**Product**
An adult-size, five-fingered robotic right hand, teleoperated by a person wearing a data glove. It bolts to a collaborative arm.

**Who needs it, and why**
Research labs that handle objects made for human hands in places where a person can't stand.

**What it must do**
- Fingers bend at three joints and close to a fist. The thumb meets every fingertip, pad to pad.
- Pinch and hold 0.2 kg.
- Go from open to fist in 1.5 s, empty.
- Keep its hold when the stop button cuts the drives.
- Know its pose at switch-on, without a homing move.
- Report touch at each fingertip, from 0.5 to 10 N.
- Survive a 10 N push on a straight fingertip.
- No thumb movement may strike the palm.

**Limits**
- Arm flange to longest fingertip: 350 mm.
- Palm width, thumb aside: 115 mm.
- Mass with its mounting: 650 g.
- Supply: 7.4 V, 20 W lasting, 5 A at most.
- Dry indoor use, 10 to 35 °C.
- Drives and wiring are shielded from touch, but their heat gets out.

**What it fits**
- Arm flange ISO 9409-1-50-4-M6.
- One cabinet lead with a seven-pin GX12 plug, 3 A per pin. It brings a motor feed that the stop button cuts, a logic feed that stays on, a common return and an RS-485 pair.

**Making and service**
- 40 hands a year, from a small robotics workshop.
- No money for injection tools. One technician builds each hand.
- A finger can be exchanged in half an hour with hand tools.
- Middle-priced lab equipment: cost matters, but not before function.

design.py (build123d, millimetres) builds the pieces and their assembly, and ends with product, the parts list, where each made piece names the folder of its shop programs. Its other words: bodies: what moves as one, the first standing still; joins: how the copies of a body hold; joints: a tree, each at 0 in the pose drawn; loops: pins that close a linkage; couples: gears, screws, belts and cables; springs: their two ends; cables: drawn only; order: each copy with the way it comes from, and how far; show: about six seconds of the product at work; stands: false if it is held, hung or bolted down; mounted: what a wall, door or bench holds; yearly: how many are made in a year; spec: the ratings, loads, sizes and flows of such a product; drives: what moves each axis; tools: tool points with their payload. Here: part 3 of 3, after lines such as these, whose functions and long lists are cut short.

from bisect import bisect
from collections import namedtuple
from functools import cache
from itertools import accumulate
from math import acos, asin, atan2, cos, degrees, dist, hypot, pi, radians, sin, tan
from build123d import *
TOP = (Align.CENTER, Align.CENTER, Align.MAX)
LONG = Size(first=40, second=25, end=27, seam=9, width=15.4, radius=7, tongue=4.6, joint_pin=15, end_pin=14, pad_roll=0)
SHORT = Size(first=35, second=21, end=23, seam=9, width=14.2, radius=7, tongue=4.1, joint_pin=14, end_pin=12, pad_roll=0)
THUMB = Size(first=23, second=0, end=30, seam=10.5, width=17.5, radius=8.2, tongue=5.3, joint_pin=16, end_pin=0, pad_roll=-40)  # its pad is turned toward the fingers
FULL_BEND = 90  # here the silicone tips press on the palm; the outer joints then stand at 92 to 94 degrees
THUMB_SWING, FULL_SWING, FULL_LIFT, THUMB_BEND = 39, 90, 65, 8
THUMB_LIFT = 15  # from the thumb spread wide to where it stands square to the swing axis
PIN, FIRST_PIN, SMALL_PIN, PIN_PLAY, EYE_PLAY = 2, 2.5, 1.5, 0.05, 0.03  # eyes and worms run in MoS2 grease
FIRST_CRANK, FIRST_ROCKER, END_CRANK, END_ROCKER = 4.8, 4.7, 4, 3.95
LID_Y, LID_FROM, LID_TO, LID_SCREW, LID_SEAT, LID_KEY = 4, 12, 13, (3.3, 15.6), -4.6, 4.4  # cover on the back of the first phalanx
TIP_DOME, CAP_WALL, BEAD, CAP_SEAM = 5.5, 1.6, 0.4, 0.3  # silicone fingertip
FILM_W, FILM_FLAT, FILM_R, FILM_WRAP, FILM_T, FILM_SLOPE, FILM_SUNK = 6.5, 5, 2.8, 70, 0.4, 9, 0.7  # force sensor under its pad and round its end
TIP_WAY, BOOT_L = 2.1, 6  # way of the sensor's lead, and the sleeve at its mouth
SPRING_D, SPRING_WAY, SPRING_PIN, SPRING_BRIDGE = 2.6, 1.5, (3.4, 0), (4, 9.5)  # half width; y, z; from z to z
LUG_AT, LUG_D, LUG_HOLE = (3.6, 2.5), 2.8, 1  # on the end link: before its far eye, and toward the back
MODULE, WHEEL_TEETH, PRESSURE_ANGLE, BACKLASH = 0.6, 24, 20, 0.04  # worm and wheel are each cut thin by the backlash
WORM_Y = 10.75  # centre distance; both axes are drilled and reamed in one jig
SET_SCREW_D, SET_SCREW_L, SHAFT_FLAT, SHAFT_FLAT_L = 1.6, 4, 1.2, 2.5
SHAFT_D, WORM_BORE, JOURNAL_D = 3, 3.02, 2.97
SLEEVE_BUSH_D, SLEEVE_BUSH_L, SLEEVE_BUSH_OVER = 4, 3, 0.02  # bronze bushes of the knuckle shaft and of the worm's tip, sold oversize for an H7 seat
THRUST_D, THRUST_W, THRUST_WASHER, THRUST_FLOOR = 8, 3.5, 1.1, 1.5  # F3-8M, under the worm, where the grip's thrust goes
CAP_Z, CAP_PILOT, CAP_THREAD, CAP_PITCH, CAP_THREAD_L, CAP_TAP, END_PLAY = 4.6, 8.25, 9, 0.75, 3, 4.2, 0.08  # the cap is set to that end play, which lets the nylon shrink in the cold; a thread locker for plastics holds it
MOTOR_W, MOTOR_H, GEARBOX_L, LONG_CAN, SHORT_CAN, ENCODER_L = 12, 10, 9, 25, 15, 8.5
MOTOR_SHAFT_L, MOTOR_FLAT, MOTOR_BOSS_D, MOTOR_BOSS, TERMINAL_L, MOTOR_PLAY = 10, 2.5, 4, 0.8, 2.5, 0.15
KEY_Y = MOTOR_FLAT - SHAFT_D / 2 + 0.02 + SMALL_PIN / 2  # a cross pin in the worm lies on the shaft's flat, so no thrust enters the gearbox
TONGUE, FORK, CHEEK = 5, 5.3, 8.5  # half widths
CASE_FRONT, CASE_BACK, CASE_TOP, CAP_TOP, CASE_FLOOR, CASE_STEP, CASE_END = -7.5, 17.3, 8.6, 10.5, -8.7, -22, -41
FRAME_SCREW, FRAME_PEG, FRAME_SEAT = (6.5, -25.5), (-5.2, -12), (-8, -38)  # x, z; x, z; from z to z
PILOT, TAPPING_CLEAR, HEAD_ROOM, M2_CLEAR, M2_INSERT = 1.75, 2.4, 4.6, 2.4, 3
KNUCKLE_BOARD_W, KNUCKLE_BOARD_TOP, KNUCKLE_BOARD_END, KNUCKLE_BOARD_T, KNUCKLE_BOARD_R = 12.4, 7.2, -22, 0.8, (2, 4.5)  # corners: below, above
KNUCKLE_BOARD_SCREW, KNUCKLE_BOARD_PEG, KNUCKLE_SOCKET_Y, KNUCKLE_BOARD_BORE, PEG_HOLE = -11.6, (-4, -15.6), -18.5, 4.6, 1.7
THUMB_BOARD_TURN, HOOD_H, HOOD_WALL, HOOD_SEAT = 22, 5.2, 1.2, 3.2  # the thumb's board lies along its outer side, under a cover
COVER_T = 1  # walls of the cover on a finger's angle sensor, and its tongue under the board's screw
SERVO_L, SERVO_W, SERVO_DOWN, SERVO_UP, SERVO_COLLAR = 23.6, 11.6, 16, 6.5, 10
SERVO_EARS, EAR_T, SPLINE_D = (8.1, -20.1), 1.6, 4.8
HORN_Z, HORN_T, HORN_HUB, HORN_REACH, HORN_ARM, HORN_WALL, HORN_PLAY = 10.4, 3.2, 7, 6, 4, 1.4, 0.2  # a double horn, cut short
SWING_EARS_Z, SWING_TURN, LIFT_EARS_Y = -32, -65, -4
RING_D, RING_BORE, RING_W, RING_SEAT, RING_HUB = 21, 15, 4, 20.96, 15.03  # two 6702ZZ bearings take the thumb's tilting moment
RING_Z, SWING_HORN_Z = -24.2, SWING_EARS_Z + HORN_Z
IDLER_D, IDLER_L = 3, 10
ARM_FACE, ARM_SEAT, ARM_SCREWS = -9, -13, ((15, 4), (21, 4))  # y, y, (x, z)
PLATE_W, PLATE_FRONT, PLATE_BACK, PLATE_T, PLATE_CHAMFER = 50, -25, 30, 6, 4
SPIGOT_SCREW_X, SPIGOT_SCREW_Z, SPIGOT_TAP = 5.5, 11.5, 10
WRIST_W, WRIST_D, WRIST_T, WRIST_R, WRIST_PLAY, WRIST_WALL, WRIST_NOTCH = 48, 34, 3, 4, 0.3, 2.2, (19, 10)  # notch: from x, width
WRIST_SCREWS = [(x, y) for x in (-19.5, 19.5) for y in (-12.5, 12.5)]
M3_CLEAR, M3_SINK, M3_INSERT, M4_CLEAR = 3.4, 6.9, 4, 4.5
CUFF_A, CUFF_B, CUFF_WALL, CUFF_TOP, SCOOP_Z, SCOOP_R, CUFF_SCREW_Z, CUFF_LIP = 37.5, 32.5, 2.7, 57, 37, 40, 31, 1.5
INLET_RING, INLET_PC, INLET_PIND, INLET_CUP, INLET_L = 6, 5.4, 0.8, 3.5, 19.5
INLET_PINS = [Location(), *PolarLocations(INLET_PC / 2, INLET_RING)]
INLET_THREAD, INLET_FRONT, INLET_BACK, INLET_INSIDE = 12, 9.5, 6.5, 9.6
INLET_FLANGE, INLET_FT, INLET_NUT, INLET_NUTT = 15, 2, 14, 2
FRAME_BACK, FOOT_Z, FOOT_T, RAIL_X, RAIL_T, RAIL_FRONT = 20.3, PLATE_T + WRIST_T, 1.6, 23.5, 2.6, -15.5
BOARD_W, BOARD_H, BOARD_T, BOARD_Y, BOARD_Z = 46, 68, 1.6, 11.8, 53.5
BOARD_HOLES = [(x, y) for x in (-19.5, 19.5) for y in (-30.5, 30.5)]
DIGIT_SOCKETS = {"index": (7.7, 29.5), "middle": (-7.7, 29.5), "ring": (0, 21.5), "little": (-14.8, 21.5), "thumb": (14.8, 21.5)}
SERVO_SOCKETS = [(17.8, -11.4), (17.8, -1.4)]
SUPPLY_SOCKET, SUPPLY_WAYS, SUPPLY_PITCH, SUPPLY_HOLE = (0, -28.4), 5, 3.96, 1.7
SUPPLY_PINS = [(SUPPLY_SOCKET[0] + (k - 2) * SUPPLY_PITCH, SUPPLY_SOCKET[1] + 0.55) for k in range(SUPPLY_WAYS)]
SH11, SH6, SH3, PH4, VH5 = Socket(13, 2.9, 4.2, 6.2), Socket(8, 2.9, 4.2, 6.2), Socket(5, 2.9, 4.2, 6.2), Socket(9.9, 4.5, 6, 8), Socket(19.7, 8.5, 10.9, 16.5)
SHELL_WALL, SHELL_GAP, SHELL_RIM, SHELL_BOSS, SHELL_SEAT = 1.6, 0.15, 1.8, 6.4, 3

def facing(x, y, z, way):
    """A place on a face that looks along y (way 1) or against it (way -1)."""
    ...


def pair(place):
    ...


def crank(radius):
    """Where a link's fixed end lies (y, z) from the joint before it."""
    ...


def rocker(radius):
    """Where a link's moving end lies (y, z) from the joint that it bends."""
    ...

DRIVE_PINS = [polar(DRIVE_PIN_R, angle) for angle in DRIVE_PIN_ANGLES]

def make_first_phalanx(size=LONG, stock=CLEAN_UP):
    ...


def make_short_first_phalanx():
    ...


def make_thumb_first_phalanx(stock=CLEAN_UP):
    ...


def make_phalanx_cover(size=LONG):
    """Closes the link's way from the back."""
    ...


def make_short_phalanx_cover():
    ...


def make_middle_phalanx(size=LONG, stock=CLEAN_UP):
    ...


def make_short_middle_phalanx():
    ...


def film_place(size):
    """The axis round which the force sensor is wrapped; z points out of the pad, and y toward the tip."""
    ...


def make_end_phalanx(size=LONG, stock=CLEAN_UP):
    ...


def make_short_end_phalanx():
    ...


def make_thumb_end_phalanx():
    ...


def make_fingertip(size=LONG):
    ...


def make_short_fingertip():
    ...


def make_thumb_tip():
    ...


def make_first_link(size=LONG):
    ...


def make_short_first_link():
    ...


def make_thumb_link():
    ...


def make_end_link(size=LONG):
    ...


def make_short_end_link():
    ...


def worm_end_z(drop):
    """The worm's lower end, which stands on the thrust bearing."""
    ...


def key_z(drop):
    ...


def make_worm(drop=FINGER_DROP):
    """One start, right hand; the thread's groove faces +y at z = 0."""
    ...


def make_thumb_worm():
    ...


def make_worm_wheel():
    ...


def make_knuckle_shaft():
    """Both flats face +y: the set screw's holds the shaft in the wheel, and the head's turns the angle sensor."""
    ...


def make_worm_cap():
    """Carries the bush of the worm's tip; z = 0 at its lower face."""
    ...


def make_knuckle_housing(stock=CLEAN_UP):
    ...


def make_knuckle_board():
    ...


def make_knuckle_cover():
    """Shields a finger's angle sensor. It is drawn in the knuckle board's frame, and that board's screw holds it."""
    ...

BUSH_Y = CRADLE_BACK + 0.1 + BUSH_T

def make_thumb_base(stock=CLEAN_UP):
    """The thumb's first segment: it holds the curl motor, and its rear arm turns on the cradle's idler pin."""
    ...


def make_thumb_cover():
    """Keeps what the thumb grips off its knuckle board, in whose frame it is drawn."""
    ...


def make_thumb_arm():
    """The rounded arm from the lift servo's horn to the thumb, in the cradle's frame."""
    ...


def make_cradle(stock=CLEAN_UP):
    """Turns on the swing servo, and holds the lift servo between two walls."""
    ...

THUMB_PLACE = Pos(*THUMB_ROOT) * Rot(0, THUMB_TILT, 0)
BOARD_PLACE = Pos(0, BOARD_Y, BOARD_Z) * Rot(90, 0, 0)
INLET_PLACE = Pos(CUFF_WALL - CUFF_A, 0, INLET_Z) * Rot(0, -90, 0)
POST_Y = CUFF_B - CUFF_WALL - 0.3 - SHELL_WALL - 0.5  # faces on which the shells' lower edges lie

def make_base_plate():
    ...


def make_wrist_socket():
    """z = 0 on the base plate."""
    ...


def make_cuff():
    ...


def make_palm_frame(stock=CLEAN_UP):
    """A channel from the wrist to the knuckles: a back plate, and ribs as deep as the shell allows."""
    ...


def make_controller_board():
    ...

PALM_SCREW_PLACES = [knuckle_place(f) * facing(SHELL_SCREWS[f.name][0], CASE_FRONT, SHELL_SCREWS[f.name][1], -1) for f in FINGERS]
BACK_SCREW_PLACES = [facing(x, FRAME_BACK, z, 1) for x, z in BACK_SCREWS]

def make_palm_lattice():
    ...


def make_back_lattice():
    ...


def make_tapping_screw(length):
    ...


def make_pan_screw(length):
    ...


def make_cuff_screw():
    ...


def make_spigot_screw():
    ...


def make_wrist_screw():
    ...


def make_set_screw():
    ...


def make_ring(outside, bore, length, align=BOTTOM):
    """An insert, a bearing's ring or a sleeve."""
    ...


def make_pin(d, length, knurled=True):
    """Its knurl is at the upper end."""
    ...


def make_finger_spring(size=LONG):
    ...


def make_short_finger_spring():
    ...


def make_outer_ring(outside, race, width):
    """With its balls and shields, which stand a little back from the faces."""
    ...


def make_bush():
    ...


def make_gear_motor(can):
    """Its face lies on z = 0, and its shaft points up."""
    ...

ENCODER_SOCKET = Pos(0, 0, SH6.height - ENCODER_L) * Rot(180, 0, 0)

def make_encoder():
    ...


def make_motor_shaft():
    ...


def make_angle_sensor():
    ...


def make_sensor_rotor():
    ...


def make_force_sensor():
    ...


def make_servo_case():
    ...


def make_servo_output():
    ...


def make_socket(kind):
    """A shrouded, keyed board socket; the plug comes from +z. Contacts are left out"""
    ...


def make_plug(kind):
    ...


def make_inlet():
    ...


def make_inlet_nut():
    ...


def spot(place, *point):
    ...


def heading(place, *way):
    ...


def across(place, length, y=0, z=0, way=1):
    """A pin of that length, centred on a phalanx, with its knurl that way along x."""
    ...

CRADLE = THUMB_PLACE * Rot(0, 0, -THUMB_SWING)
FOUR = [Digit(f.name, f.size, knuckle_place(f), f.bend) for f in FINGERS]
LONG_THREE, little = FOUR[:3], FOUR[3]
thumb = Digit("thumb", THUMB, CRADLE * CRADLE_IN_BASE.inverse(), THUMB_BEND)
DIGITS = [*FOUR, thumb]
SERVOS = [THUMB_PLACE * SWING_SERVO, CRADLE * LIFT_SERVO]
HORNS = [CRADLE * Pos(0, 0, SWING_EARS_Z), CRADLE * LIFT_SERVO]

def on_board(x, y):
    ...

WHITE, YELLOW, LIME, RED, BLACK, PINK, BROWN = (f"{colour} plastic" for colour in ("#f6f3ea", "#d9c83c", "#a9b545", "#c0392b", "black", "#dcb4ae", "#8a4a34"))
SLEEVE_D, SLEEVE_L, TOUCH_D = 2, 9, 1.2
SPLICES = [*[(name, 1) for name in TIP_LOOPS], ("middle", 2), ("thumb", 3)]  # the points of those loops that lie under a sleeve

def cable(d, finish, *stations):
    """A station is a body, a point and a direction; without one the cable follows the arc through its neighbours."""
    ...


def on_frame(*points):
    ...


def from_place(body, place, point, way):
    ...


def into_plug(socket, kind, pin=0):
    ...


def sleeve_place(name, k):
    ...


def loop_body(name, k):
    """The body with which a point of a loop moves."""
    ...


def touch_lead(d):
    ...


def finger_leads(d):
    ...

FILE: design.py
def thumb_leads():
    in_cradle = lambda body, *points: [(body, spot(CRADLE, *point)) for point in points]
    terminal = lambda x: from_place("thumb base", thumb.motor, (x, 0.9, 0.5 - GEARBOX_L - SHORT_CAN - TERMINAL_L), (0.4, 1, 0))
    in_front = lambda drop: on_frame((27, -55, 121 - drop), (39 - drop, -49.5, 113 - drop), (32 - drop, -45, 98), (25 - drop, -37, 82), (27.5 - drop, -19, 81.5), (19 - drop, -9, 76))
    to_plug = lambda pin: into_plug(DIGIT_SOCKETS["thumb"], SH11, pin)
    return [
        cable(0.9, PINK, terminal(4), *in_cradle("thumb base", (11.3, -10, -8.8)), *in_cradle("cradle", (17, -15.5, -10)), *in_front(0), to_plug(-4)),
        cable(0.9, BROWN, terminal(-4), *in_cradle("thumb base", (11.3, -1, -9.6), (11.3, -10, -9.7)), *in_cradle("cradle", (17.5, -15.8, -11)), *in_front(1), to_plug(-5)),
        cable(1, PINK, from_place("thumb base", thumb.socket, (0, 0, SH3.plug), (0, 0, 1)), *in_cradle("cradle", (21.5, -15.5, -8.5)), *in_front(-1.1), to_plug(2)),
        touch_lead(thumb),
    ]


def servo_leads():
    swing, lift = SERVO_SOCKETS
    return [
        cable(1.2, RED, from_place("frame", SERVOS[0], (-3, SERVO_W / 2, 2 - SERVO_DOWN), (0, 1, 0)), *on_frame((38.5, -6, 85.5), (30, -8, 81), (22.5, -10, 68), (20.5, -10, 52), (18.5, -5, 43.5)), into_plug(swing, PH4)),
        cable(1.2, RED, from_place("cradle", SERVOS[1], (SERVO_W / 2 - SERVO_L, 0, 3 - SERVO_DOWN), (-1, 0, 0)), *on_frame((-10, 0, 114), (-17, -8, 98), (-16, -16, 80), (-2, -19, 70), (11, -15, 61), (16.8, -6, 53.5)), into_plug(lift, PH4)),
    ]


def supply_leads():
    """The two feeds and minus (AWG 22) and the two data lines, from the inlet's pins to the supply plug, with slack to let the cuff down."""
    motor, data_a, data_b, minus, hold = (x for x, _ in SUPPLY_PINS)
    doubled = lambda finish, x: [(1.2, finish, x + side) for side in (-0.6, 0.6)]
    leads = []
    for k, (d, finish, to) in enumerate([*doubled(RED, motor), (1, YELLOW, data_a), (1, LIME, data_b), *doubled(BLACK, minus), (1.2, BROWN, hold)]):
        pin, cup = INLET_PLACE * INLET_PINS[k], (0, 0, -INLET_BACK - INLET_CUP)
        x, y, z = spot(pin, *cup)
        start, plug = from_place("frame", pin, cup, (0, 0, -1)), into_plug(SUPPLY_SOCKET, VH5, to - SUPPLY_SOCKET[0])
        bends = [((x + 6 + k, y, z + 6 + k), (0, -0.2, 1)), ((x + 5 + k, -6, 42), (0.2, -0.4, 1)), ((to / 2 - 10, -11, 50 + 1.3 * k), (1, -0.4, 0)), ((to - 1, -14.5, 35), (0.1, 0, -1))]
        leads.append(cable(d, finish, start, *[("frame", *bend) for bend in bends], plug))
    return leads


if __name__ == "__main__":
    tapping, long_tapping, short_pan = make_tapping_screw(6.5), make_tapping_screw(9.5), make_pan_screw(6)
    insert, cuff_insert, wrist_insert = make_ring(M2_INSERT, 2, 4, TOP), make_ring(3.5, 2.5, 4, TOP), make_ring(M3_INSERT, 3, 4, TOP)
    cuff_screw, spigot_screw, wrist_screw, set_screw = make_cuff_screw(), make_spigot_screw(), make_wrist_screw(), make_set_screw()
    pins, first_pins = {length: make_pin(PIN, length) for length in (8, 12, 14)}, {length: make_pin(FIRST_PIN, length) for length in (8, 10, 14, 15, 16)}
    drive_pin, small_pin, bush = make_pin(PIN + 0.01, 2 * TONGUE, False), make_pin(SMALL_PIN, 6), make_ring(SLEEVE_BUSH_D + SLEEVE_BUSH_OVER, SHAFT_D, SLEEVE_BUSH_L)
    thrust_race, thrust_washer = make_ring(THRUST_D, SHAFT_D + 0.2, THRUST_W - THRUST_WASHER), make_ring(THRUST_D - 0.2, WORM_BORE, THRUST_WASHER, TOP)
    ring_inner, ring_outer = make_ring(16.6, RING_BORE, RING_W), make_outer_ring(RING_D, 16.6, RING_W)
    housing, worm_cap, worm, wheel, shaft, board, cover = make_knuckle_housing(), make_worm_cap(), make_worm(), make_worm_wheel(), make_knuckle_shaft(), make_knuckle_board(), make_knuckle_cover()
    motor, encoder, motor_shaft, sensor, rotor, film = make_gear_motor(LONG_CAN), make_encoder(), make_motor_shaft(), make_angle_sensor(), make_sensor_rotor(), make_force_sensor()
    first, lid, middle, end, tip = make_first_phalanx(), make_phalanx_cover(), make_middle_phalanx(), make_end_phalanx(), make_fingertip()
    first_link, end_link, spring, servo, output = make_first_link(), make_end_link(), make_finger_spring(), make_servo_case(), make_servo_output()
    sleeve, boot = (make_ring(SLEEVE_D, TOUCH_D + 0.05, length, Align.CENTER) for length in (SLEEVE_L, BOOT_L))
    sockets, plugs = ({kind: make(kind) for kind in (SH11, SH6, SH3, PH4, VH5)} for make in (make_socket, make_plug))
    assembly = Compound(children=[
        make_base_plate(),  # Base plate-1
        Pos(0, 0, PLATE_T) * make_wrist_socket(),  # Wrist socket-1
        make_palm_frame(),  # Palm frame-1
        make_cuff(),  # Cuff-1
        make_palm_lattice(),  # Palm lattice-1
        make_back_lattice(),  # Back lattice-1
        *[facing(x, WRIST_D / 2, z, 1) * spigot_screw for x, z in pair((SPIGOT_SCREW_X, SPIGOT_SCREW_Z))],  # Base screw, thread lock
        *[Pos(x, y, FOOT_Z) * Rot(180, 0, 0) * wrist_insert for x, y in WRIST_SCREWS],  # Wrist insert
        *[Pos(x, y, PLATE_T + M3_SINK / 2 - 3.36) * Rot(180, 0, 0) * wrist_screw for x, y in WRIST_SCREWS],  # Wrist screw, thread lock
        *[facing(0, way * POST_Y, CUFF_SCREW_Z, way) * cuff_insert for way in (-1, 1)],  # Cuff insert
        *[facing(0, way * (CUFF_B - 0.8), CUFF_SCREW_Z, way) * cuff_screw for way in (-1, 1)],  # Cuff screw
        *[place * insert for place in PALM_SCREW_PLACES + BACK_SCREW_PLACES],  # Shell insert
        *[place * Pos(0, 0, SHELL_SEAT) * short_pan for place in PALM_SCREW_PLACES + BACK_SCREW_PLACES],  # Shell screw
        INLET_PLACE * make_inlet(),  # Inlet-1
        INLET_PLACE * Pos(0, 0, CUFF_WALL - 2) * make_inlet_nut(),  # Inlet nut-1
        BOARD_PLACE * make_controller_board(),  # Controller board-1
        *[on_board(*hole) * tapping for hole in BOARD_HOLES[:-1]],  # Controller screw
        *[on_board(*DIGIT_SOCKETS[d.name]) * sockets[SH11] for d in DIGITS],  # Digit socket
        *[on_board(*DIGIT_SOCKETS[d.name]) * Pos(0, 0, 1.2) * plugs[SH11] for d in DIGITS],  # Digit plug
        *[on_board(*place) * sockets[PH4] for place in SERVO_SOCKETS],  # Servo socket
        *[on_board(*place) * Pos(0, 0, 1.2) * plugs[PH4] for place in SERVO_SOCKETS],  # Servo plug
        on_board(*SUPPLY_SOCKET) * sockets[VH5],  # Supply socket-1
        on_board(*SUPPLY_SOCKET) * Pos(0, 0, 1.2) * plugs[VH5],  # Supply plug-1
        *[d.knuckle * housing for d in FOUR],  # Knuckle housing
        *[d.knuckle * facing(x, CASE_BACK, z, 1) * insert for d in FOUR for x, z in pair(FRAME_SCREW)],  # Frame insert
        *[d.knuckle * facing(x, CASE_BACK + 2, z, 1) * short_pan for d in FOUR for x, z in pair(FRAME_SCREW)],  # Frame screw, thread lock
        *[d.motor * motor for d in FOUR],  # Finger motor
        *[d.motor * Pos(0, 0, -GEARBOX_L - LONG_CAN) * encoder for d in FOUR],  # Motor encoder
        *[d.motor * Pos(0, 0, -GEARBOX_L - LONG_CAN) * ENCODER_SOCKET * Pos(0, 0, 1.2) * plugs[SH6] for d in FOUR],  # Motor plug
        *[d.worm * Pos(0, 0, -d.drop) * motor_shaft for d in FOUR],  # Finger motor shaft
        thumb.motor * make_gear_motor(SHORT_CAN),  # Thumb motor-1
        thumb.worm * Pos(0, 0, -thumb.drop) * make_motor_shaft(),  # Thumb motor shaft-1
        *[d.worm * worm for d in FOUR],  # Worm
        thumb.worm * make_thumb_worm(),  # Thumb worm-1
        *[across(d.worm, 6, KEY_Y, key_z(d.drop)) * small_pin for d in DIGITS],  # Worm key pin
        *[d.motor * Pos(0, 0, THRUST_FLOOR) * thrust_race for d in DIGITS],  # Thrust bearing race
        *[d.worm * Pos(0, 0, worm_end_z(d.drop)) * thrust_washer for d in DIGITS],  # Thrust bearing washer
        *[d.cap * worm_cap for d in DIGITS],  # Worm cap, thread lock
        *[place * bush for d in DIGITS for place in d.bushes],  # Bush
        *[d.wheel * wheel for d in DIGITS],  # Worm wheel
        *[across(d.first, 2 * TONGUE, *place) * drive_pin for d in DIGITS for place in DRIVE_PINS],  # Drive pin
        *[d.shaft * shaft for d in DIGITS],  # Knuckle shaft
        *[d.shaft * facing(0, SHAFT_FLAT + SET_SCREW_L, 0, 1) * set_screw for d in DIGITS],  # Set screw, thread lock
        *[d.board * board for d in DIGITS],  # Knuckle board
        *[d.board * cover for d in FOUR],  # Knuckle cover
        *[d.board * Pos(0, KNUCKLE_BOARD_SCREW, KNUCKLE_BOARD_T + COVER_T) * tapping for d in FOUR],  # Knuckle board screw
        *[d.board * Pos(0, 0, KNUCKLE_BOARD_T) * sensor for d in DIGITS],  # Angle sensor
        *[d.shaft * Pos(0, 0, CHEEK + KNUCKLE_BOARD_T) * rotor for d in DIGITS],  # Angle sensor rotor
        *[d.socket * sockets[SH3] for d in DIGITS],  # Sensor socket
        *[d.socket * Pos(0, 0, 1.2) * plugs[SH3] for d in DIGITS],  # Sensor plug
        *[d.first * first for d in LONG_THREE],  # Finger first phalanx
        little.first * make_short_first_phalanx(),  # Little finger first phalanx-1
        thumb.first * make_thumb_first_phalanx(),  # Thumb first phalanx-1
        *[d.first * lid for d in LONG_THREE],  # Phalanx cover
        little.first * make_short_phalanx_cover(),  # Short phalanx cover-1
        *[d.first * facing(LID_SCREW[0], LID_SEAT, LID_SCREW[1], -1) * long_tapping for d in FOUR],  # Phalanx screw
        *[d.second * middle for d in LONG_THREE],  # Finger middle phalanx
        little.second * make_short_middle_phalanx(),  # Little finger middle phalanx-1
        *[d.end * end for d in LONG_THREE],  # Finger end phalanx
        little.end * make_short_end_phalanx(),  # Little finger end phalanx-1
        thumb.end * make_thumb_end_phalanx(),  # Thumb end phalanx-1
        *[d.end * tip for d in LONG_THREE],  # Fingertip
        little.end * make_short_fingertip(),  # Little fingertip-1
        thumb.end * make_thumb_tip(),  # Thumb tip-1
        *[d.end * film_place(d.size) * film for d in DIGITS],  # Force sensor
        *[sleeve_place(*splice) * sleeve for splice in SPLICES],  # Lead sleeve
        *[d.boot * boot for d in DIGITS],  # Tip sleeve
        *[d.link * first_link for d in LONG_THREE],  # First link
        little.link * make_short_first_link(),  # Short first link-1
        thumb.link * make_thumb_link(),  # Thumb link-1
        *[d.end_link * end_link for d in LONG_THREE],  # End link
        little.end_link * make_short_end_link(),  # Short end link-1
        *[d.spring * spring for d in LONG_THREE],  # Finger spring
        little.spring * make_short_finger_spring(),  # Short finger spring-1
        *[across(d.second, 6, *SPRING_PIN) * small_pin for d in FOUR],  # Spring pin
        *[across(d.crank, 16, way=-1) * first_pins[16] for d in DIGITS],  # Anchor pin
        *[across(d.second, LONG.joint_pin) * first_pins[LONG.joint_pin] for d in LONG_THREE],  # Middle joint pin
        across(little.second, SHORT.joint_pin) * first_pins[SHORT.joint_pin],  # Short middle joint pin-1
        *[across(d.first * Pos(0, 0, d.size.first), 14, *crank(END_CRANK)) * pins[14] for d in FOUR],  # End link anchor pin
        *[across(d.second, 8, *rocker(FIRST_ROCKER)) * first_pins[8] for d in FOUR],  # First link pin
        *[across(d.end, 8, *rocker(END_ROCKER)) * pins[8] for d in FOUR],  # End link pin
        *[across(d.end, LONG.end_pin) * pins[LONG.end_pin] for d in LONG_THREE],  # End joint pin
        across(little.end, SHORT.end_pin) * pins[SHORT.end_pin],  # Short end joint pin-1
        across(thumb.end, THUMB.joint_pin) * first_pins[THUMB.joint_pin],  # Thumb joint pin-1
        across(thumb.end, 10, *rocker(FIRST_ROCKER)) * first_pins[10],  # Thumb link pin-1
        thumb.knuckle * make_thumb_base(),  # Thumb base-1
        thumb.board * make_thumb_cover(),  # Thumb cover-1
        thumb.board * Pos(0, KNUCKLE_BOARD_SCREW, HOOD_SEAT) * long_tapping,  # Thumb cover screw-1
        CRADLE * make_thumb_arm(),  # Thumb arm-1
        *[CRADLE * facing(x, ARM_SEAT, z, -1) * long_tapping for x, z in ARM_SCREWS],  # Arm screw
        CRADLE * make_cradle(),  # Cradle-1
        *[CRADLE * Pos(0, 0, RING_Z + k * RING_W) * ring_inner for k in (0, 1)],  # Cradle bearing inner ring
        *[CRADLE * Pos(0, 0, RING_Z + k * RING_W) * ring_outer for k in (0, 1)],  # Cradle bearing outer ring
        CRADLE * facing(0, LIFT_EARS_Y + SERVO_DOWN + 0.3 + IDLER_L, 0, -1) * make_pin(IDLER_D, IDLER_L),  # Idler pin-1
        CRADLE * facing(0, BUSH_Y, 0, -1) * make_bush(),  # Idler bush-1
        *[place * servo for place in SERVOS],  # Servo
        *[place * output for place in HORNS],  # Servo horn
        *[place * Pos(0, 0, HORN_Z + HORN_T + HORN_WALL) * short_pan for place in HORNS],  # Horn screw, thread lock
        *[SERVOS[0] * Pos(x, 0, 0) * Rot(180, 0, 0) * tapping for x in SERVO_EARS],  # Swing servo screw
        *[SERVOS[1] * Pos(x, 0, EAR_T) * tapping for x in SERVO_EARS],  # Lift servo screw
    ])


# ---------------------------------------------------------------- the product

def made(name, material, finish, **more):
    return {name: {"folder": name.split(",")[0].lower().replace(" ", "_"), "material": material, "finish": finish, **more}}


def bought(name, item, **more):
    return {name: {"bought": item, **more}}


GREY, PAD_GREY, IVORY = "#77716d plastic", "#8d8683 plastic", "#e6dfd2 plastic"
FINGER_MOTOR = "micro metal gear motor N50 12 mm, 7.4 V, 370 rpm, 100:1, 0.04 N m, Hall encoder with SH socket"
THUMB_MOTOR = "micro metal gear motor N20 12 mm high power, 7.4 V, 370 rpm, 100:1, 0.025 N m"
SERVO = "brushless micro servo 21 g, steel gears, 7.4 V, 1 N m and 2 A at stall, potentiometer feedback, fourth core soldered to its wiper"
POTENTIOMETER = "rotary position potentiometer 10k, hollow 4 mm D shaft (SV01)"
SET_SCREW, HORN_SCREW, FRAME_BOLT, BASE_SCREW, WRIST_SCREW, WORM_CAP = (f"{name}, thread lock" for name in ("Set screw", "Horn screw", "Frame screw", "Base screw", "Wrist screw", "Worm cap"))
THRUST_BEARING, RING_BEARING, INLET_SOCKET = "thrust ball bearing F3-8M 3 x 8 x 3.5", "ball bearing 6702ZZ 15 x 21 x 4", "GX aviation connector, 12 mm panel socket, 7 pins, 125 V, 3 A"


def thread(male, d, pitch, start, end, y=0):
    return [{"male": male, "d": d, "pitch": pitch, "from": [0, y, start], "to": [0, y, end]}]


PIECES = [
    made("Base plate", "aluminium 6061-T6", "black anodised aluminium"),
    made("Wrist socket", "aluminium 6061-T6", "aluminium"),
    made(WORM_CAP, "aluminium 6061-T6", "aluminium", threads=thread(True, CAP_THREAD, CAP_PITCH, CAP_TOP - CAP_Z - CAP_THREAD_L, CAP_TOP - CAP_Z)),
    *[made(name, "PA12", GREY, threads=thread(False, CAP_THREAD, CAP_PITCH, CAP_TOP, CAP_TOP - CAP_TAP, WORM_Y)) for name in ("Knuckle housing", "Thumb base")],
    made("Palm frame", "PA12", GREY),
    made("Cuff", "PA12", "#f4ebe2 plastic"),
    *[made(name, "resin", IVORY) for name in ("Palm lattice", "Back lattice")],  # the resin is translucent
    *[made(name, "PA12", GREY) for name in (
        "Finger first phalanx", "Little finger first phalanx", "Thumb first phalanx", "Phalanx cover", "Short phalanx cover",
        "Finger middle phalanx", "Little finger middle phalanx", "Finger end phalanx", "Little finger end phalanx", "Thumb end phalanx", "Thumb cover", "Knuckle cover", "Thumb arm", "Cradle")],
    *[made(name, "silicone", PAD_GREY) for name in ("Fingertip", "Little fingertip", "Thumb tip")],
    *[made(name, "stainless steel 304", "stainless steel") for name in ("First link", "Short first link", "Thumb link", "End link", "Short end link")],
    *[made(name, "case-hardening steel 16MnCr5", "steel") for name in ("Worm", "Thumb worm")],
    made("Knuckle shaft", "stainless steel 420", "stainless steel"),
    *[made(name, "spring steel", "steel") for name in ("Finger spring", "Short finger spring")],
    made("Worm wheel", "phosphor bronze", "bronze"),
    *[made(name, "FR4", "black plastic") for name in ("Controller board", "Knuckle board")],
    *[bought(name, "TAPPING 2.2x6.5") for name in ("Controller screw", "Knuckle board screw", "Swing servo screw", "Lift servo screw")],
    *[bought(name, "TAPPING 2.2x9.5") for name in ("Phalanx screw", "Arm screw", "Thumb cover screw")],
    *[bought(name, "ISO7045 M2x6") for name in ("Shell screw", FRAME_BOLT, HORN_SCREW)],
    *[bought(name, "INSERT M2x4") for name in ("Shell insert", "Frame insert")],
    bought(BASE_SCREW, "ISO4762 M4x14"), bought(SET_SCREW, "ISO4026 M1.6x4"), bought(WRIST_SCREW, "ISO10642 M3x8"), bought("Wrist insert", "INSERT M3x4"),
    bought("Cuff screw", "ISO7380 M2.5x8"), bought("Cuff insert", "INSERT M2.5x4"),
    *[bought(name, f"knurled pin {d} x {length}, hardened and ground", material="bearing steel 100Cr6", finish="steel") for name, (d, length) in {
        "Anchor pin": (FIRST_PIN, 16), "First link pin": (FIRST_PIN, 8), "Thumb link pin": (FIRST_PIN, 10), "End link anchor pin": (PIN, 14), "End link pin": (PIN, 8),
        "Middle joint pin": (FIRST_PIN, LONG.joint_pin), "Short middle joint pin": (FIRST_PIN, SHORT.joint_pin), "Thumb joint pin": (FIRST_PIN, THUMB.joint_pin),
        "End joint pin": (PIN, LONG.end_pin), "Short end joint pin": (PIN, SHORT.end_pin), "Idler pin": (IDLER_D, IDLER_L), "Worm key pin": (SMALL_PIN, 6), "Spring pin": (SMALL_PIN, 6)}.items()],
    bought("Drive pin", f"hardened dowel pin {PIN} m6 x {2 * TONGUE}, steel, ISO 8734", material="bearing steel 100Cr6", finish="steel"),
    bought("Bush", "oil-soaked bronze bush 3 x 4 x 3", material="sintered bronze", finish="bronze", grams=0.12),
    bought("Idler bush", "flanged plain bush 3 x 4.5 x 5, flange 7.5, plastic", material="filled pa6 with solid lubricant", finish="dark grey plastic", grams=0.09),
    bought("Thrust bearing race", THRUST_BEARING, material="steel", finish="steel", grams=0.55),
    bought("Thrust bearing washer", THRUST_BEARING, material="steel", finish="steel", grams=0.3),
    bought("Cradle bearing inner ring", RING_BEARING, material="steel", finish="steel", grams=1.2),
    bought("Cradle bearing outer ring", RING_BEARING, material="steel", finish="steel", grams=2.4),
    bought("Finger motor", FINGER_MOTOR, material="steel", finish="#d9d4c9 paint", grams=14),
    bought("Motor encoder", FINGER_MOTOR, material="pa66", finish="black plastic", grams=1.5),
    bought("Finger motor shaft", FINGER_MOTOR, material="steel", finish="steel", grams=0.7),
    bought("Thumb motor", THUMB_MOTOR, material="steel", finish="zinc steel", grams=9),
    bought("Thumb motor shaft", THUMB_MOTOR, material="steel", finish="steel", grams=0.7),
    bought("Servo", SERVO, material="aluminium", finish="black plastic", grams=20.3),
    bought("Servo horn", SERVO, material="aluminium", finish="black plastic", grams=0.7, threads=thread(False, 2, 0.4, HORN_Z + HORN_T, HORN_Z + HORN_T - 5.2)),
    bought("Angle sensor", POTENTIOMETER, material="pa66", finish="black plastic", grams=0.3),
    bought("Angle sensor rotor", POTENTIOMETER, material="pa66", finish="black plastic", grams=0.05),
    bought("Force sensor", "force-sensing resistor strip 6.5 x 8, 0.2 to 20 N", material="PET", finish="black plastic", grams=0.02),
    bought("Lead sleeve", "heat-shrink sleeve 2 x 9 over a splice", material="polyolefin", finish="black plastic", grams=0.02),
    bought("Tip sleeve", "heat-shrink sleeve 2 x 6, strain relief", material="polyolefin", finish="black plastic", grams=0.01),
    bought("Motor plug", "JST SH 6-pin 1 A plug", material="pa66", finish="black plastic", grams=0.08),
    bought("Inlet", INLET_SOCKET, material="zinc alloy, nickel plated", finish="nickel", grams=6.2, threads=thread(True, INLET_THREAD, 1, 0, INLET_FRONT)),
    bought("Inlet nut", INLET_SOCKET, material="brass, nickel plated", finish="nickel", grams=1, threads=thread(False, INLET_THREAD, 1, 2, 2 + INLET_NUTT)),
    *[bought(f"{use} {part}", f"JST {series} {part}", material="pa66", finish=finish, grams=grams)
      for use, series, finish, grams in (("Digit", "SH 11-pin 1 A", IVORY, 0.2), ("Servo", "PH 4-pin 2 A", IVORY, 0.2), ("Supply", "VH 5-pin 10 A", IVORY, 1.7), ("Sensor", "SH 3-pin 1 A", "black plastic", 0.05))
      for part in ("socket", "plug")],
]


def copies(name, n, each=1):
    """The copies that belong to the n-th digit, where every digit has as many."""
    return [f"{name}-{(n - 1) * each + k}" for k in range(1, each + 1)]


OWN_PIECES = {
    "little": {"Finger first phalanx": "Little finger first phalanx", "Phalanx cover": "Short phalanx cover", "Finger middle phalanx": "Little finger middle phalanx", "Finger end phalanx": "Little finger end phalanx",
               "Fingertip": "Little fingertip", "First link": "Short first link", "End link": "Short end link", "Finger spring": "Short finger spring", "Middle joint pin": "Short middle joint pin", "End joint pin": "Short end joint pin"},
    "thumb": {"Finger first phalanx": "Thumb first phalanx", "Finger end phalanx": "Thumb end phalanx", "Fingertip": "Thumb tip", "First link": "Thumb link", "First link pin": "Thumb link pin", "Middle joint pin": "Thumb joint pin",
              "Knuckle housing": "Thumb base", "Knuckle cover": "Thumb cover", "Knuckle board screw": "Thumb cover screw", "Worm": "Thumb worm", "Finger motor": "Thumb motor", "Finger motor shaft": "Thumb motor shaft"},
}
bodies, joins, joints, loops, couples, drives, tools, springs = {"frame": []}, [], [], [], [], [], [], []
# Through a 24:1 worm that passes 42% of the power. The links add up the three joints, so a straight finger's pad is 160 mm from its drive: 0.2 kg takes 0.36 N m with friction.
FINGER_DRIVE, THUMB_DRIVE = {"rated": 0.4, "peak": 0.63, "speed": 90}, {"rated": 0.25, "peak": 0.42, "speed": 90}
SERVO_DRIVE = {"rated": 0.33, "peak": 0.8, "speed": 400}  # a third of the stall torque lasts; the controller backs off at 1.6 A, and after two seconds at 0.7 A


def hinge(name, on, moves, place, axis, *limits):
    joints.append({"name": name, "type": "hinge", "on": on, "moves": moves, "at": spot(place, 0, 0, 0), "axis": axis, **({"range": [round(v, 1) for v in limits]} if limits else {})})


def put(names, place, way, travel):
    return {"put": [names] if isinstance(names, str) else names, "from": heading(place, *way), "travel": travel}


def put_along(names, place, *moves):
    return {"put": [names] if isinstance(names, str) else names, "path": [heading(place, *move) for move in moves]}


def group(name, first, *steps):
    return {"group": name, "steps": [{"put": [first] if isinstance(first, str) else first}, *steps]}

def list_digit(d, n):
    """Enters a digit's bodies, joins, joints and drive, and gives the steps that build it."""
    own, finger = OWN_PIECES.get(d.name, {}), d is not thumb
    one = lambda name: f"{own[name]}-1" if name in own else f"{name}-{n}"
    some = lambda names: [one(name) for name in names.split(", ")]
    root, first, end, link, worm = "frame" if finger else "thumb base", *[f"{d.name} {part}" for part in ("first", "end", "link", "worm")]
    second = f"{d.name} middle" if finger else end
    bushes, drive_pins, inserts, cap = copies("Bush", n, 3), copies("Drive pin", n, 2), copies("Frame insert", n, 2), one(WORM_CAP)
    housing, phalanx, tip, wheel, shaft, board = some("Knuckle housing, Finger first phalanx, Finger end phalanx, Worm wheel, Knuckle shaft, Knuckle board")
    carrier = one("Finger middle phalanx") if finger else tip

    bodies[first] = some("Finger first phalanx, Worm wheel, Knuckle shaft, Angle sensor rotor, Middle joint pin") + drive_pins + [one(SET_SCREW)]
    bodies[end] = some("Finger end phalanx, Fingertip, Force sensor, Tip sleeve")
    bodies[link] = some("First link")
    bodies[worm] = some("Worm, Worm key pin, Thrust bearing washer, Finger motor shaft")
    if finger:
        bodies[first] += some("Phalanx cover, Phalanx screw, End link anchor pin")
        bodies[second] = some("Finger middle phalanx, First link pin, End joint pin, Spring pin, Finger spring")
        bodies[end] += some("End link pin")
        bodies[f"{d.name} end link"] = some("End link")
        springs.append({"copy": one("Finger spring"), "from": [second, spot(d.spring, 0, 0, 0)], "to": [f"{d.name} end link", spot(d.spring, 0, 0, (d.hooks[1] - d.hooks[0]).length - (SMALL_PIN + LUG_D) / 2)]})
    else:
        bodies[end] += some("First link pin")
        bodies[root] += some("Knuckle housing, Finger motor, Thrust bearing race, Knuckle board, Knuckle board screw, Angle sensor, Sensor socket, Sensor plug, Anchor pin") + bushes + [cap]

    pressed = [*[(pin, piece) for pin in drive_pins for piece in (wheel, phalanx)], (one("Middle joint pin"), phalanx), (one("First link pin"), carrier), (one("Anchor pin"), housing),
               *zip(bushes, (housing, housing, cap)), some("Worm key pin, Worm"), some("Sensor plug, Sensor socket")]
    if finger:
        pressed += [(one("End link anchor pin"), phalanx), (one("End joint pin"), carrier), (one("Spring pin"), carrier), (one("End link pin"), tip), *[(insert, housing) for insert in inserts], some("Motor plug, Motor encoder")]
    joins.extend([a, b, "press"] for a, b in pressed)  # the knurled inserts are set with heat
    joins.extend([[one("Fingertip"), tip, "snap"], [one("Finger motor"), housing, "snap"], [one("Force sensor"), tip, "glue"], [one("Tip sleeve"), tip, "glue"]])
    joins.extend([[one("Angle sensor"), board, "solder"], [one("Sensor socket"), board, "solder"]])

    hinge(f"{d.name} knuckle", root, first, d.knuckle, d.axis, -d.bend, FULL_BEND - d.bend)
    hinge(second, first, second, d.second, d.axis)
    hinge(link, root, link, d.crank, d.axis)
    hinge(worm, root, worm, d.worm, heading(d.knuckle, 0, 0, 1))
    loops.append({"between": [link, second], "at": spot(d.rocker, 0, 0, 0), "axis": d.axis})
    if finger:
        hinge(end, second, end, d.end, d.axis)
        hinge(f"{d.name} end link", first, f"{d.name} end link", d.end_crank, d.axis)
        loops.append({"between": [f"{d.name} end link", end], "at": spot(d.end_rocker, 0, 0, 0), "axis": d.axis})
    couples.append({"follows": worm, "drive": f"{d.name} knuckle", "ratio": -WHEEL_TEETH, "between": some("Worm, Worm wheel")})
    drives.append({"joint": f"{d.name} knuckle", "by": some("Finger motor, Finger motor shaft"), **(FINGER_DRIVE if finger else THUMB_DRIVE)})
    tools.append({"on": one("Fingertip"), "at": spot(d.end * film_place(d.size), 0, -FILM_FLAT / 4, FILM_R + CAP_WALL + FILM_SUNK - 0.3), "payload_kg": 0.2})

    x, y, z, here = (1, 0, 0), (0, 1, 0), (0, 0, 1), d.knuckle
    back_x, back_y, down = (-1, 0, 0), (0, -1, 0), (0, 0, -1)
    sprung_phalanx = [group(f"{d.name} sprung phalanx", carrier, put(one("Spring pin"), here, x, 12), put(one("Finger spring"), d.spring, z, 28))] if finger else []
    outer_joints = [
        put(one("End link"), d.end_link, back_x, 15), put(one("End link pin"), here, x, 14),
        put(f"@{d.name} sprung phalanx", d.end_link, back_x, 35), put(one("End joint pin"), here, x, 18),  # the spring is then hooked into the lug from the back
    ] if finger else []
    return [
        *sprung_phalanx,
        group(f"{d.name} keyed worm", one("Worm"), put(one("Worm key pin"), d.worm, x, 8)),
        group(f"{d.name} cap", cap, put(bushes[2], here, down, 5)),
        group(
            f"{d.name} drive", housing, put(bushes[0], here, back_x, 5), put(bushes[1], here, x, 5),
            *([put(inserts, here, y, 8), put(f"Shell insert-{n}", here, back_y, 8)] if finger else [put("Idler bush-1", CRADLE, back_y, 8)]),
            put(some("Finger motor, Finger motor shaft") + (some("Motor encoder") if finger else []), here, down, 55),
            put(some("Thrust bearing race, Thrust bearing washer"), here, z, 45), put(f"@{d.name} keyed worm", here, z, 40), put(f"@{d.name} cap", here, z, 8),
            *([put(one("Motor plug"), here, down, 6)] if finger else []),
        ),
        group(f"{d.name} sensor", board, put(some("Angle sensor, Angle sensor rotor"), d.board, z, 5), put(one("Sensor socket"), d.board, z, 5), put(one("Sensor plug"), d.socket, z, 6)),  # the plug comes with its lead
        group(
            d.name, tip, put(one("Force sensor"), d.end * film_place(d.size), (0, 0.5, 1), 5), put(one("Tip sleeve"), d.boot, z, 6), put(one("Fingertip"), d.end, z, 25), *outer_joints,  # the cap is stretched over its bead
            put(one("First link"), d.link, back_x, 15), put(one("First link pin"), here, x, 16),
            put(phalanx, d.link, back_x, 55), put(one("Middle joint pin"), here, x, 20),
            *([put(one("End link anchor pin"), here, x, 18)] if finger else []),
            put(wheel, d.first, (0, 1, -0.2), 16), put(drive_pins, here, x, 12),
            put(f"@{d.name} drive", here, y, 25), put(shaft, here, x, 22), put(one("Anchor pin"), here, back_x, 18), put(one(SET_SCREW), d.shaft, y, 20),
            *([put(one("Phalanx cover"), d.first, y, 15), put(one("Phalanx screw"), d.first, back_y, 15)] if finger else []),
            put(f"@{d.name} sensor", here, x, 8), put(one("Knuckle cover"), here, x, 8), put(one("Knuckle board screw"), here, x, 12),
        ),
    ]


RING_INNERS, RING_OUTERS = (copies(f"Cradle bearing {ring} ring", 1, 2) for ring in ("inner", "outer"))
bodies["cradle"] = ["Cradle-1", *RING_INNERS, "Servo horn-1", f"{HORN_SCREW}-1", "Servo-2", "Lift servo screw-1", "Lift servo screw-2", "Idler pin-1"]
bodies["thumb base"] = ["Thumb arm-1", "Arm screw-1", "Arm screw-2", "Thumb cover-1", "Servo horn-2", f"{HORN_SCREW}-2", "Idler bush-1"]
hinge("thumb swing", "frame", "cradle", CRADLE, heading(CRADLE, 0, 0, -1), -THUMB_SWING, FULL_SWING - THUMB_SWING)
hinge("thumb lift", "cradle", "thumb base", CRADLE, heading(CRADLE, 0, -1, 0), -THUMB_LIFT, FULL_LIFT - THUMB_LIFT)
drives += [{"joint": joint, "by": [f"Servo-{n}", f"Servo horn-{n}"], **SERVO_DRIVE} for n, joint in enumerate(("thumb swing", "thumb lift"), 1)]
digit_steps = [step for n, d in enumerate(DIGITS, 1) for step in list_digit(d, n)]
for n, splice in enumerate(SPLICES, 1):
    bodies[loop_body(*splice)].append(f"Lead sleeve-{n}")
SOCKETS = [(use, n) for use, count in (("Digit", 5), ("Servo", 2), ("Supply", 1)) for n in range(1, count + 1)]
joins += [
    *[[f"{use} socket-{n}", "Controller board-1", "solder"] for use, n in SOCKETS], *[[f"{use} plug-{n}", f"{use} socket-{n}", "press"] for use, n in SOCKETS],  # the VH plug also latches
    *[[f"Shell insert-{n}", f"Knuckle housing-{n}" if n <= len(FOUR) else "Palm frame-1", "press"] for n in range(1, 7)],
    *[[insert, "Palm frame-1", "press"] for insert in copies("Cuff insert", 1, 2) + copies("Wrist insert", 1, 4)],  # set with heat
    *[[ring, "Palm frame-1", "press"] for ring in RING_OUTERS], *[[ring, "Cradle-1", "press"] for ring in RING_INNERS], ["Idler pin-1", "Cradle-1", "press"], ["Idler bush-1", "Thumb base-1", "press"],
]

WORLD, FRONT, BACK, UP, DOWN = Location(), (0, -1, 0), (0, 1, 0), (0, 0, 1), (0, 0, -1)
order = [
    {"put": ["Base plate-1"]},
    *digit_steps,
    group("controller", "Controller board-1", put([f"{use} socket-{n}" for use, n in SOCKETS], WORLD, FRONT, 15)),
    group("cuff", "Cuff-1", put("Inlet-1", INLET_PLACE, DOWN, 15), put("Inlet nut-1", INLET_PLACE, UP, 12)),
    group("cradle", "Cradle-1", put("Idler pin-1", CRADLE, BACK, 10)),
    group(
        "hand", "Palm frame-1",
        put("Cuff insert-1", WORLD, FRONT, 8), put(["Cuff insert-2", "Shell insert-5", "Shell insert-6"], WORLD, BACK, 8), put(copies("Wrist insert", 1, 4), WORLD, DOWN, 8),
        {**put_along("@controller", WORLD, (0, -8, 24), (0, -60, 0)), "turn": {"at": [0, BOARD_Y, BOARD_Z - BOARD_H / 2], "axis": [1, 0, 0], "angle": 45}}, put(copies("Controller screw", 1, 3), WORLD, FRONT, 12),
        put("Wrist socket-1", WORLD, DOWN, 12), put(copies(WRIST_SCREW, 1, 4), WORLD, DOWN, 10),
        *[put(list(rings), THUMB_PLACE, UP, 12) for rings in zip(RING_INNERS, RING_OUTERS)], put("@cradle", THUMB_PLACE, UP, 14),
        put_along(["Servo-1", "Servo horn-1"], SERVOS[0], (0, 0, -15), (45, 0, 0)), put(f"{HORN_SCREW}-1", THUMB_PLACE, UP, 35),
        put(copies("Swing servo screw", 1, 2), THUMB_PLACE, DOWN, 10),  # tightened last, where the horn has put the servo
        put(["Servo-2", "Servo horn-2"], THUMB_PLACE, UP, 20), put(copies("Lift servo screw", 1, 2), CRADLE, FRONT, 15),
        put_along("@thumb", CRADLE, (0, 5.5, 0), (25, 0, 0)), put("Thumb arm-1", CRADLE, FRONT, 10), put([f"{HORN_SCREW}-2", *copies("Arm screw", 1, 2)], CRADLE, FRONT, 15),
        *[step for n, d in enumerate(FOUR, 1) for step in (put_along(f"@{d.name}", d.knuckle, (0, -2, 0), (0, 0, 90)), put(copies(FRAME_BOLT, n, 2), d.knuckle, BACK, 18))],
        put(copies("Lead sleeve", 1, len(SPLICES)), WORLD, UP, 20),  # they slide along the leads and are shrunk on
        *[put_along(plug, WORLD, (0, -8, 0), (0, 0, -14), (0, -45, 0)) for plug in copies("Digit plug", 1, 5)], put(copies("Servo plug", 1, 2), WORLD, FRONT, 50),
        put_along("Supply plug-1", WORLD, (0, -10.2, 0), (0, 0, 16), (0, -35, 0)),  # the cuff hangs by its leads until the shells are on
        put("Back lattice-1", WORLD, BACK, 35), put(["Shell screw-5", "Shell screw-6"], WORLD, BACK, 12),
        put("Palm lattice-1", WORLD, FRONT, 100), *[put(f"Shell screw-{n}", place, UP, 12) for n, place in enumerate(PALM_SCREW_PLACES, 1)],
        put("@cuff", WORLD, DOWN, 55), put("Cuff screw-1", WORLD, FRONT, 12), put("Cuff screw-2", WORLD, BACK, 12),
    ),
    put("@hand", WORLD, UP, 20), put(copies(BASE_SCREW, 1, 2), WORLD, BACK, 35),
]


def pose(seconds, swing, lift, curl, *bends):
    move = {"thumb swing": swing - THUMB_SWING, "thumb lift": lift - THUMB_LIFT, "thumb knuckle": curl - THUMB_BEND}
    return {"move": move | {f"{d.name} knuckle": bend - d.bend for d, bend in zip(FOUR, bends)}, "seconds": seconds}


product = {
    "name": "Teleoperated five-fingered robot hand",
    "yearly": 40,
    "pieces": {name: entry for piece in PIECES for name, entry in piece.items()},
    "bodies": bodies,
    "joins": joins,
    "joints": joints,
    "loops": loops,
    "couples": couples,
    "springs": springs,
    "drives": drives,
    "tools": tools,
    # Supply: 7.4 V, 5 A at most, from the arm's cabinet through the GX12 inlet (motor feed, RS-485 A and B, minus, hold feed) and the supply plug. A transistor in each feed blocks a reversed supply.
    # Minus and the motor feed each have two of the inlet's 3 A pins, whose two leads are crimped into one contact of the supply plug.
    # The stop button in the cabinet cuts the motor feed, and with it all seven drives: the five worms lock, and the thumb's two servos can be pushed aside. The hold feed keeps only the logic alive.
    # Rails on the controller board, from the motor feed: 7.4 V behind a 2.5 A fuse for the motors, and 7.4 V behind a 2 A fuse for each servo.
    # From the hold feed: 3.3 V, 0.2 A from a regulator behind a 0.5 A fuse for the processor, encoders and sensors.
    # Four finger motors and the thumb motor: one DRV8847 bridge each, limited to 0.68 A, through the digit's SH plug (1 A): yellow leads, and the thumb's pink and brown pair.
    # Motor encoders: interrupt inputs, in the yellow leads. Knuckle potentiometers: analogue inputs, green leads and the thumb's thicker pink one. Force sensors: analogue inputs, white leads.
    # The controller caps the hand's whole current at 5 A, and the five motors' share at 2.5 A.
    # Swing and lift servos: a pulse output, an analogue input for the potentiometer's wiper and a current shunt with its amplifier each, through the PH plugs (2 A): red leads. All seven drives stalled draw 4.5 A, since a stalled motor's bridge is on for a third of the time.
    # Each of a digit's eleven cores has its own contact, and its three leads run together in front of the frame, so a wired digit is unplugged and lifted off. Leads of two to six cores are drawn as one
    "cables": [*supply_leads(), *[lead for d in FOUR for lead in finger_leads(d)], *thumb_leads(), *servo_leads()],
    "order": order,
    "show": [
        pose(0.8, 5, 0, 0, 0, 0, 0, 0), pose(1, 26.5, 39.5, 6, 44, 15, 8, 3), pose(0.7, 45, 25, 5, 8, 8, 8, 8), pose(0.9, 77, FULL_LIFT, 22, 5, 8, 15, 41), pose(0.6, 40, 15, 5, 10, 10, 15, 20),
        pose(1, 35, 15, 10, 78, 78, 78, 78), pose(0.6, 70, 25, 50, 78, 78, 78, 78), pose(1, THUMB_SWING, THUMB_LIFT, THUMB_BEND, *[d.bend for d in FOUR]),
    ],
    "stands": False,
    "mounted": ["Base plate-1"],
    "spec": {"grams": 580, "volts": 7.4, "watts": 20, "mates": [["Base plate-1", "PCD 50"]]},
}
